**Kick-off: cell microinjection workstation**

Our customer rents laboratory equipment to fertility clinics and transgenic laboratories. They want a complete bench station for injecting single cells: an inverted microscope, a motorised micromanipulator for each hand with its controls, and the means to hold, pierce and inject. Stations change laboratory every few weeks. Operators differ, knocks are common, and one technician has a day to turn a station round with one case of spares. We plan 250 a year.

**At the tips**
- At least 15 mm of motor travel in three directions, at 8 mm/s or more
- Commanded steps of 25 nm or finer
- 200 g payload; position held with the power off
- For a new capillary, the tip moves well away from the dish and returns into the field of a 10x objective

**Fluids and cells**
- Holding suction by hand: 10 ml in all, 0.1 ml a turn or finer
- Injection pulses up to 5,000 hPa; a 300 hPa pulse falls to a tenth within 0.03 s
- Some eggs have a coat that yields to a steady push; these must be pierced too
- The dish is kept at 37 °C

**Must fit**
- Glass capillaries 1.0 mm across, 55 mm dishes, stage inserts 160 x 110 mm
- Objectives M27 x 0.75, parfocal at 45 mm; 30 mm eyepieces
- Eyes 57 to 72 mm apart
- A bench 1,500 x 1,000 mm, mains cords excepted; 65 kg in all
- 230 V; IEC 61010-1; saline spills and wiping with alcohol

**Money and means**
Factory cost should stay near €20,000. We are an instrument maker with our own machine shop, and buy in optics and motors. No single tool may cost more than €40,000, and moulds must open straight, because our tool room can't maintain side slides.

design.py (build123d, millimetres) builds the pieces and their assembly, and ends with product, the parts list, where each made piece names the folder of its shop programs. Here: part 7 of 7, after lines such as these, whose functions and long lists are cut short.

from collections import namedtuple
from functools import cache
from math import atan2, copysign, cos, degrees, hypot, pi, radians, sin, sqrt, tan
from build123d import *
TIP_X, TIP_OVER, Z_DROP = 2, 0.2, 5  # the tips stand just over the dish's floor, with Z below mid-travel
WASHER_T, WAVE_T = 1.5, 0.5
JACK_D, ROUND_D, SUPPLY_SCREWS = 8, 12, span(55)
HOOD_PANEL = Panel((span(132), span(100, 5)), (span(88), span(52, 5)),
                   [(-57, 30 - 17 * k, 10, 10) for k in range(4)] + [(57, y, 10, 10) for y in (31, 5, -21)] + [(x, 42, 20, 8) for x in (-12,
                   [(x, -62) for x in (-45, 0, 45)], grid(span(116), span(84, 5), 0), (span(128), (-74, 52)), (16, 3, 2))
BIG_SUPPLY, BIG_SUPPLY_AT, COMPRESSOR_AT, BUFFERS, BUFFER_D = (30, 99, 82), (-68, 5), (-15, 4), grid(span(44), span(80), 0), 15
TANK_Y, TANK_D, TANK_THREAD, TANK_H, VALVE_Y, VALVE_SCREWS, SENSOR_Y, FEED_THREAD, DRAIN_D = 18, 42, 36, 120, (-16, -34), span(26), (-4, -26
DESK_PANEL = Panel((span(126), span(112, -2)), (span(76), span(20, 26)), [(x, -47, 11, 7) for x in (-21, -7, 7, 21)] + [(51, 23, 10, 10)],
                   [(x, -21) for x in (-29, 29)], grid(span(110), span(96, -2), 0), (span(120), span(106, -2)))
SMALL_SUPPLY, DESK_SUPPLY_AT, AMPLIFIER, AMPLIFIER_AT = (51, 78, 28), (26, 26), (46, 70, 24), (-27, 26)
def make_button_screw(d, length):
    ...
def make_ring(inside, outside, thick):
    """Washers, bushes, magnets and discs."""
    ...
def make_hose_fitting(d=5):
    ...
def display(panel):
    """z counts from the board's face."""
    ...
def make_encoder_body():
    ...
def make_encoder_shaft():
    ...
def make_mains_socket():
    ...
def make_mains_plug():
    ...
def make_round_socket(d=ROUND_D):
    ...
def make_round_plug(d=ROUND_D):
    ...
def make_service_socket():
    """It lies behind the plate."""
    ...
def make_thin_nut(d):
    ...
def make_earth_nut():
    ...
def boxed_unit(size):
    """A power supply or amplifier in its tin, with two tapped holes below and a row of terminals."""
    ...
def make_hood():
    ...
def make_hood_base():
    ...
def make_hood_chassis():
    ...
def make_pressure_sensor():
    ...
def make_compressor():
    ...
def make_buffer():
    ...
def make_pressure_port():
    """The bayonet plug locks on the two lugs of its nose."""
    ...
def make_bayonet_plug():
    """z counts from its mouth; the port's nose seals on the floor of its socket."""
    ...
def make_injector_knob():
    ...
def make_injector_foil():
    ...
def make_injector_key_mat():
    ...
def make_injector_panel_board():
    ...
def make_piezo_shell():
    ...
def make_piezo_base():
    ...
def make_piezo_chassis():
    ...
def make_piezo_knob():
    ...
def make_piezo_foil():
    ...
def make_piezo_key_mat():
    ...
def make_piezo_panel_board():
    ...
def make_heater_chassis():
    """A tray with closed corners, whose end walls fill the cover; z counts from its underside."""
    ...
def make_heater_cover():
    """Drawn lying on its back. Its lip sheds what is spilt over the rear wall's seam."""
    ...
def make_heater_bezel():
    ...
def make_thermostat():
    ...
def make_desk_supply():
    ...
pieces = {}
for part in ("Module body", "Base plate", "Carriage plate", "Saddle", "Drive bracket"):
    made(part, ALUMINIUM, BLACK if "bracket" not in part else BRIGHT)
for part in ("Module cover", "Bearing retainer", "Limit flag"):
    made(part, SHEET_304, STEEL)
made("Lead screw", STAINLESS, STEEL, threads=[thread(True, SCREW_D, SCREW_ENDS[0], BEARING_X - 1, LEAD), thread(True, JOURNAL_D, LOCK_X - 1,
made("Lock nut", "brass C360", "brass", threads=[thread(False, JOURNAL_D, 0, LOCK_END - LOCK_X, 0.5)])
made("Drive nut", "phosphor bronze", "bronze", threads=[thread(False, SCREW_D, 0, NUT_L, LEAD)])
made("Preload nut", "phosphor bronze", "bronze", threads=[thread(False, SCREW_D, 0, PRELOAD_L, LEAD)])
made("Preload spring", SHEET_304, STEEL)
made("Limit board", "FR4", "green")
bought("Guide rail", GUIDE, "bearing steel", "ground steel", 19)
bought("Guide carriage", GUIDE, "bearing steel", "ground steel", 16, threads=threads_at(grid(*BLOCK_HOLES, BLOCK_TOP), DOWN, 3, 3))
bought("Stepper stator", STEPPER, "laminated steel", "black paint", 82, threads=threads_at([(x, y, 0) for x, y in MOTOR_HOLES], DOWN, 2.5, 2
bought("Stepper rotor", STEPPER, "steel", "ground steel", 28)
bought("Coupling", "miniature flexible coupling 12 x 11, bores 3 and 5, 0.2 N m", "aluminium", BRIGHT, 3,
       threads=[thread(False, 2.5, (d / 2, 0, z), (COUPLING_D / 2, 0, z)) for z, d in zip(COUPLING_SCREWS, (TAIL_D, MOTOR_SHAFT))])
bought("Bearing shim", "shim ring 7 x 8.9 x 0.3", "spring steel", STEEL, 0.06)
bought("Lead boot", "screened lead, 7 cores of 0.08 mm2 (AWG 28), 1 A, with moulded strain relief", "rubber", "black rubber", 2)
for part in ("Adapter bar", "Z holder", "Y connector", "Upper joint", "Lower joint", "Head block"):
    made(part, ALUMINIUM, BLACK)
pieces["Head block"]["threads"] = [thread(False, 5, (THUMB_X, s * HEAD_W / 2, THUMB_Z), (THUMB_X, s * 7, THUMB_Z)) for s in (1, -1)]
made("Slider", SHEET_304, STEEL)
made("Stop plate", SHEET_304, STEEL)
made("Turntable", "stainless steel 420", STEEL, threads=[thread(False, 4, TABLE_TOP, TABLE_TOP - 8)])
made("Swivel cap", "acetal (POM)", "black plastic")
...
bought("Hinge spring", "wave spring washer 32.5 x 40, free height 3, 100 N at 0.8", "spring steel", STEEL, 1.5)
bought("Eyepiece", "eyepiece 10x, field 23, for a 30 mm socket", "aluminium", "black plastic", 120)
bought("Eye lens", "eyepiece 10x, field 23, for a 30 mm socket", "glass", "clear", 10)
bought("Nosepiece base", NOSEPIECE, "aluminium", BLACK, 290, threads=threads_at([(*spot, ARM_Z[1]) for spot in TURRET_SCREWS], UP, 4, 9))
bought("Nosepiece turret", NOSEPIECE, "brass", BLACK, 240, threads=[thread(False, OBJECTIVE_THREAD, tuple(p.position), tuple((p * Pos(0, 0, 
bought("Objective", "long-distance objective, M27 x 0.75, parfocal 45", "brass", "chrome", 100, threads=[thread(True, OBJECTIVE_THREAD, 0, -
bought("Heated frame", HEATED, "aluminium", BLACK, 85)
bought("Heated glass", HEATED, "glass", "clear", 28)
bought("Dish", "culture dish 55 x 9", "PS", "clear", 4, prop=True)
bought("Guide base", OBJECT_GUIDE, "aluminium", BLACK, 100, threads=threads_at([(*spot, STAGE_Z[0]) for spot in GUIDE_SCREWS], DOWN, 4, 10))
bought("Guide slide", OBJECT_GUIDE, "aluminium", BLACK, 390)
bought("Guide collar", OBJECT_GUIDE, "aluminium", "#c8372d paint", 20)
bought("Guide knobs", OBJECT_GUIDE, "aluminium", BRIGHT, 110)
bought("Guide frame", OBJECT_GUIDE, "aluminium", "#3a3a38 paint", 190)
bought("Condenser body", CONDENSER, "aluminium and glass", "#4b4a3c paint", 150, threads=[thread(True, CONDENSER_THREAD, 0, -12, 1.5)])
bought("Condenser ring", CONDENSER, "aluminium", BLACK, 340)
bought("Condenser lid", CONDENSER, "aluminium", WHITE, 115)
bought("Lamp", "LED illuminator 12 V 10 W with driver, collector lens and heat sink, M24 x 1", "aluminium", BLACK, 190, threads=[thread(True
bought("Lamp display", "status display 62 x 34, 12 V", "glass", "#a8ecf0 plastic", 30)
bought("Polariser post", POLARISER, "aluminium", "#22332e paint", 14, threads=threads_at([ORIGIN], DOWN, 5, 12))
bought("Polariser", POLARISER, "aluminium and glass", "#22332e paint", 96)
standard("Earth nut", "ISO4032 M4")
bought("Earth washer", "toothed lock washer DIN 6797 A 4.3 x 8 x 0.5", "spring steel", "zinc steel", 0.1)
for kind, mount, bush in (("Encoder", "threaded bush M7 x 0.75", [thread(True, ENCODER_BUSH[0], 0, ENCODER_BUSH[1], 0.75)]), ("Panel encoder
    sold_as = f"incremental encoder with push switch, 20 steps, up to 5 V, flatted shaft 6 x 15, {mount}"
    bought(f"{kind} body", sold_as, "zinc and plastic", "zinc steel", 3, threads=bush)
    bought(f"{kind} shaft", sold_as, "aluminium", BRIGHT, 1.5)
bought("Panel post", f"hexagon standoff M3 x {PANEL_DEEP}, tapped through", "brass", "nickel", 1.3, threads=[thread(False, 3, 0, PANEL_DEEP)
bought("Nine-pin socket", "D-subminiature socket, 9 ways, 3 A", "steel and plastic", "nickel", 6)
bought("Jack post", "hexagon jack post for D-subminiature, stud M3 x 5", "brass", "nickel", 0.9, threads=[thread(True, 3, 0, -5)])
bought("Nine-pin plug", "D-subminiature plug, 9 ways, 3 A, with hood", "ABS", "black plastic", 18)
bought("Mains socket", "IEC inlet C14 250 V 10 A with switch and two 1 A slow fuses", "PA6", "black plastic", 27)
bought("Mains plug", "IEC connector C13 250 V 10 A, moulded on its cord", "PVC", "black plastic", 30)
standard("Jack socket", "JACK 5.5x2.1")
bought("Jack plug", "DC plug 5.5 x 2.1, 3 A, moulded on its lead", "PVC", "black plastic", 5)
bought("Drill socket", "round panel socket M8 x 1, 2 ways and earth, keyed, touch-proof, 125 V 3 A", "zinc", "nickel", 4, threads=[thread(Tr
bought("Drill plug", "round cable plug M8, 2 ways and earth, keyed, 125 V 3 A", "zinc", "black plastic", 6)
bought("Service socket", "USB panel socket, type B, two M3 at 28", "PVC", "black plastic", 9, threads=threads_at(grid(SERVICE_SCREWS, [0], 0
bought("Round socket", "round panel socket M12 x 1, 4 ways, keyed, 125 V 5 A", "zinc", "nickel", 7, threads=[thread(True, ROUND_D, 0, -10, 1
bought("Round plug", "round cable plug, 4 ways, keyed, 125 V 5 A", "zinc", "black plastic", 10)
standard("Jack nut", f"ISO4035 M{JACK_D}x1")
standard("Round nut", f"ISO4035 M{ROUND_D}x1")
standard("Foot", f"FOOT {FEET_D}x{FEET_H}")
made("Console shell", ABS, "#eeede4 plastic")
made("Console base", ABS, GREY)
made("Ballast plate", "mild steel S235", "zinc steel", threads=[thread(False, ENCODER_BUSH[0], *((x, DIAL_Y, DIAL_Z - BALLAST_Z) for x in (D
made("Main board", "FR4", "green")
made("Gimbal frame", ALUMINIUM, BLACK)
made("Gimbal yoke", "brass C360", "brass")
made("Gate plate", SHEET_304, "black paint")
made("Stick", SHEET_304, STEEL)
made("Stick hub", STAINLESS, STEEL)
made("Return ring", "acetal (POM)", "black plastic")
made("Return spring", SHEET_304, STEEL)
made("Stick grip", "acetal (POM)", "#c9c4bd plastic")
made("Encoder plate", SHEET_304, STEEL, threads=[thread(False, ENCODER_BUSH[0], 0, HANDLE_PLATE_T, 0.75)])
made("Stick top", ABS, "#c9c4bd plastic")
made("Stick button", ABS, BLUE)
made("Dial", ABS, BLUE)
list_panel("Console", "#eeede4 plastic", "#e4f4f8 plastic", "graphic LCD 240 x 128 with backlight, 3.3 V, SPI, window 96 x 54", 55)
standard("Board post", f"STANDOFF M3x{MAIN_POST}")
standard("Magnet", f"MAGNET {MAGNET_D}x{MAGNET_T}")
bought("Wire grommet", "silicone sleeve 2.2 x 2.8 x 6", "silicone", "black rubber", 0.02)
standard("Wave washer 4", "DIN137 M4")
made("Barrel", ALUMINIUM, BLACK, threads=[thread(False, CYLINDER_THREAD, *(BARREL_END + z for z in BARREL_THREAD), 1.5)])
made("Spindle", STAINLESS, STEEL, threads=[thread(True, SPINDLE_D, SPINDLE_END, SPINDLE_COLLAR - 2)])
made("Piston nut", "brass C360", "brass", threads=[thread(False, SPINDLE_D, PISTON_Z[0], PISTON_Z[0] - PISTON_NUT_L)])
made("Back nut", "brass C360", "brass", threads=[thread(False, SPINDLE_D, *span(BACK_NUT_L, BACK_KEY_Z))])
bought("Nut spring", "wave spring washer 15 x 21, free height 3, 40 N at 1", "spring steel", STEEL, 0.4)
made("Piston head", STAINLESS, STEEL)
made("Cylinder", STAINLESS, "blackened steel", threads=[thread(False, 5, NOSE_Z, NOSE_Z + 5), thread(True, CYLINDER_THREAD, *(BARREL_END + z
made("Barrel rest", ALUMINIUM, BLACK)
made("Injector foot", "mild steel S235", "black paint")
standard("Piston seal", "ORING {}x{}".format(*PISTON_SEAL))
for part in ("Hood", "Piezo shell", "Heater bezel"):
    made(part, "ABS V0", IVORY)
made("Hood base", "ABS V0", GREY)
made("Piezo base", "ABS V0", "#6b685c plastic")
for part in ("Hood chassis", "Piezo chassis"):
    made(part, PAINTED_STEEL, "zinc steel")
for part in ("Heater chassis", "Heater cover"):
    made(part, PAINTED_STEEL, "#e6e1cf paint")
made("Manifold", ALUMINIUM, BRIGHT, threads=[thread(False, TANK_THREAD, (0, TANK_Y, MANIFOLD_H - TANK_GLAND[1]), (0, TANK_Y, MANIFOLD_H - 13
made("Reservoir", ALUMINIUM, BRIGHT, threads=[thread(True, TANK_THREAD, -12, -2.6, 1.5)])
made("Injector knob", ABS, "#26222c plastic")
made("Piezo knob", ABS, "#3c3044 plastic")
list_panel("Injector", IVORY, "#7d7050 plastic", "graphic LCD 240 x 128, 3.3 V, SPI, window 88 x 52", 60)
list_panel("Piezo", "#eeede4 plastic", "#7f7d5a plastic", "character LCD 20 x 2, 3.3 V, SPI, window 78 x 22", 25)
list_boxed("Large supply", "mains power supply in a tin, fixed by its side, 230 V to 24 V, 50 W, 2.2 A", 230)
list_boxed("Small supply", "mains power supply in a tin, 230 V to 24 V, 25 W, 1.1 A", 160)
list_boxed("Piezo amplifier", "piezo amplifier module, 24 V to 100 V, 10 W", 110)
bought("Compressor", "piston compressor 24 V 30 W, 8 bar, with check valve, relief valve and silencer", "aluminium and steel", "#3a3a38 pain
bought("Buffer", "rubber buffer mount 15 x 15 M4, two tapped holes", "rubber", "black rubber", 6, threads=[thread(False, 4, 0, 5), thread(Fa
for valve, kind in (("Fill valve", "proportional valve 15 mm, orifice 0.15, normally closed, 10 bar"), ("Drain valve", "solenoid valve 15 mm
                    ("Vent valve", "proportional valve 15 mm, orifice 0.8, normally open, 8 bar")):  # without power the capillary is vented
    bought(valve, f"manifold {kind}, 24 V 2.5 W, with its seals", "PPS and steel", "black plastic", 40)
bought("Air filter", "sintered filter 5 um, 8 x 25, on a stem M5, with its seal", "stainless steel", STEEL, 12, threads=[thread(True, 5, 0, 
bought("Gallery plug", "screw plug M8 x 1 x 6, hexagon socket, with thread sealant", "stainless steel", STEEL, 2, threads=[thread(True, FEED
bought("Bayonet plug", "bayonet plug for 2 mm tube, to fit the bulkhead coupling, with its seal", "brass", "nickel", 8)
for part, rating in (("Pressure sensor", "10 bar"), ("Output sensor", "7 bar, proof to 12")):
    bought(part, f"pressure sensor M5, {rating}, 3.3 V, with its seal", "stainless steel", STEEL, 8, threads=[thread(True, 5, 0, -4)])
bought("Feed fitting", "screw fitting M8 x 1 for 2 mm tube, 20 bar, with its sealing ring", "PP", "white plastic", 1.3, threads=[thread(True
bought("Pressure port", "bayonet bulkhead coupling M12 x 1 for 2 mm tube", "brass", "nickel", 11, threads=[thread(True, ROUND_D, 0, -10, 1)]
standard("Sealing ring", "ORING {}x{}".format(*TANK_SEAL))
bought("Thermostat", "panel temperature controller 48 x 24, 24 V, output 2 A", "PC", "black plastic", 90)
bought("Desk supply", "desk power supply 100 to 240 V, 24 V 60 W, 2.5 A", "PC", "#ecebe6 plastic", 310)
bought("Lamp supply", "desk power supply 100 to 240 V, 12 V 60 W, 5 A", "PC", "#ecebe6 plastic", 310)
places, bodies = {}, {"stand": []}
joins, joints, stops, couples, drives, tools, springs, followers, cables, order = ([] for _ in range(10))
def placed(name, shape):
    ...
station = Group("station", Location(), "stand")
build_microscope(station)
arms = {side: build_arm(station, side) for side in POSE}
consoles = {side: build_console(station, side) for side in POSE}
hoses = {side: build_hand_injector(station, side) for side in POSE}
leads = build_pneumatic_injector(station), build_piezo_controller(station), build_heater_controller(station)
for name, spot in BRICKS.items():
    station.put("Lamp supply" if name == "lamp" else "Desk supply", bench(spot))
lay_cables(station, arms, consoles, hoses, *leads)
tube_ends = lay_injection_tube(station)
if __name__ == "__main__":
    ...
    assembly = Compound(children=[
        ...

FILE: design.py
        *placed("Pressure sensor", make_pressure_sensor()),  # Pressure sensor
        *placed("Output sensor", make_pressure_sensor()),  # Output sensor
        *placed("Feed fitting", make_hose_fitting(FEED_THREAD)),  # Feed fitting
        *placed("Hood chassis", make_hood_chassis()),  # Hood chassis
        *placed("Mains socket", make_mains_socket()),  # Mains socket
        *placed("Service socket", make_service_socket()),  # Service socket
        *placed("Button screw 3x8", make_button_screw(3, 8)),  # Button screw 3x8
        *placed("Button screw 4x10", make_button_screw(4, 10)),  # Button screw 4x10
        *placed("Earth washer", make_ring(4.3, 8, WAVE_T)),  # Earth washer
        *placed("Earth nut", make_earth_nut()),  # Earth nut
        *placed("Large supply", boxed_unit(BIG_SUPPLY)),  # Large supply
        *placed("Buffer", make_buffer()),  # Buffer
        *placed("Button screw 4x6", make_button_screw(4, 6)),  # Button screw 4x6
        *placed("Compressor", make_compressor()),  # Compressor
        *placed("Hood", make_hood()),  # Hood
        *placed("Injector key mat", make_injector_key_mat()),  # Injector key mat
        *placed("Injector panel board", make_injector_panel_board()),  # Injector panel board
        *placed("Injector display", display(HOOD_PANEL)),  # Injector display
        *placed("Panel encoder body", make_encoder_body()),  # Panel encoder body
        *placed("Panel encoder shaft", make_encoder_shaft()),  # Panel encoder shaft
        *placed("Injector foil", make_injector_foil()),  # Injector foil
        *placed("Injector knob", make_injector_knob()),  # Injector knob
        *placed("Pressure port", make_pressure_port()),  # Pressure port
        *placed("Bayonet plug", make_bayonet_plug()),  # Bayonet plug
        *placed("Round nut", make_thin_nut(ROUND_D)),  # Round nut
        *placed("Hood base", make_hood_base()),  # Hood base
        *placed("Mains plug", make_mains_plug()),  # Mains plug
        *placed("Piezo chassis", make_piezo_chassis()),  # Piezo chassis
        *placed("Round socket", make_round_socket()),  # Round socket
        *placed("Drill socket", make_round_socket(JACK_D)),  # Drill socket
        *placed("Drill plug", make_round_plug(JACK_D)),  # Drill plug
        *placed("Small supply", boxed_unit(SMALL_SUPPLY)),  # Small supply
        *placed("Piezo amplifier", boxed_unit(AMPLIFIER)),  # Piezo amplifier
        *placed("Piezo shell", make_piezo_shell()),  # Piezo shell
        *placed("Piezo key mat", make_piezo_key_mat()),  # Piezo key mat
        *placed("Piezo panel board", make_piezo_panel_board()),  # Piezo panel board
        *placed("Piezo display", display(DESK_PANEL)),  # Piezo display
        *placed("Piezo foil", make_piezo_foil()),  # Piezo foil
        *placed("Piezo knob", make_piezo_knob()),  # Piezo knob
        *placed("Piezo base", make_piezo_base()),  # Piezo base
        *placed("Round plug", make_round_plug()),  # Round plug
        *placed("Heater bezel", make_heater_bezel()),  # Heater bezel
        *placed("Heater chassis", make_heater_chassis()),  # Heater chassis
        *placed("Thermostat", make_thermostat()),  # Thermostat
        *placed("Heater cover", make_heater_cover()),  # Heater cover
        *placed("Desk supply", make_desk_supply()),  # Desk supply
        *placed("Lamp supply", make_desk_supply()),  # Lamp supply
    ])

    product = {
        "name": "Cell microinjection workstation",
        "yearly": 250,
        "pieces": {name: pieces[name] for name in places},
        "bodies": bodies,
        "joins": joins,  # lock nuts, set screws and all screws in the modules and swivels go in with medium thread lock
        "joints": joints,
        "stops": stops,
        "couples": couples,
        "followers": followers,
        "springs": springs,
        "drives": drives,
        "tools": tools,
        "beside": tube_ends,
        # Rails
        #   230 V, 1 A each: three desk supplies; the pneumatic injector, piezo controller and heater controller through their own fused inlets.
        #   24 V, 2.5 A: a desk supply to each console's jack and main board, which makes 3.3 V, 0.5 A for its processor, display and sensors.
        #   24 V, 2.2 A in the pneumatic injector; 24 V, 1.1 A in the piezo and heater controllers; 12 V, 5 A for the lamp.
        # Loads
        #   Each stepper, 0.67 A a phase: one of the main board's three drivers (0.96 A at most), a nine-pin socket, a seven-core lead, the limit board, four wires.
        #   Each reference sensor: three more cores of that lead, to an input of the processor. The screws lock themselves, so there are no brakes.
        #   Stick: Hall sensor on the main board. Z top and dial: encoders, a lead each to the main board. Keys and display: four wires to the panel board.
        #   The top's key: a fourth wire. It starts an injection through the link: a nine-pin socket on each console, and a lead from the right one to the injector.
        #   The link is RS-232, with a transceiver on both boards and a crossed lead, on pins 2, 3 and 5. The modules' sockets have the phases on 6 to 9 and the sensor on 1, 4 and 5.
        #   Compressor (1.3 A), two proportional valves (pulse width), the drain valve (0.1 A each), two pressure sensors and the service socket: switches and inputs on the injector's panel board, a lead each.
        #   Piezo stack: the 100 V amplifier, through the M8 socket; the lead's earth core ends in a lug on the drill's plug. Heated insert: the thermostat, through the M12 socket.
        #   Each mains chassis, and the heater's cover, has its own earth stud, with a toothed washer.
        #   There is no stop button and no fan; the console's standby key takes the drivers' enable away.
        "cables": cables,
        "order": order + station.steps,
        "show": [
            {"move": {"right z": 14, "left z": 14, "right stick z": 180, "left stick z": 120}, "seconds": 0.8},
            {"move": {"right x": -9, "left x": -9, "right y": 7, "left y": -7, "right stick x": 15, "left stick x": -15, "right stick y": 11, "left stick y": -11}, "seconds": 1},
            {"move": {"right swivel": 40, "left swivel": 40}, "seconds": 0.8},
            {"move": {"right swivel": 0, "left swivel": 0}, "seconds": 0.8},
            {"move": {"left x": 0, "left y": 0, "left z": 0, "left stick x": 0, "left stick y": 0, "left stick z": 0, "right y": 0, "right stick y": 0, "right z": 0, "right stick z": 0}, "seconds": 1},
            {"move": {"left injector piston": -2, "focus": TIP_OVER}, "seconds": 0.5},
            {"move": {"right x": 3.6, "right stick x": -6}, "seconds": 0.7},
            {"move": {"right injector piston": 2}, "seconds": 0.5},
            {"move": {"right x": -8, "right stick x": 14}, "seconds": 0.6},
        ],
        "spec": {"grams": 50000, "volts": 230},
    }
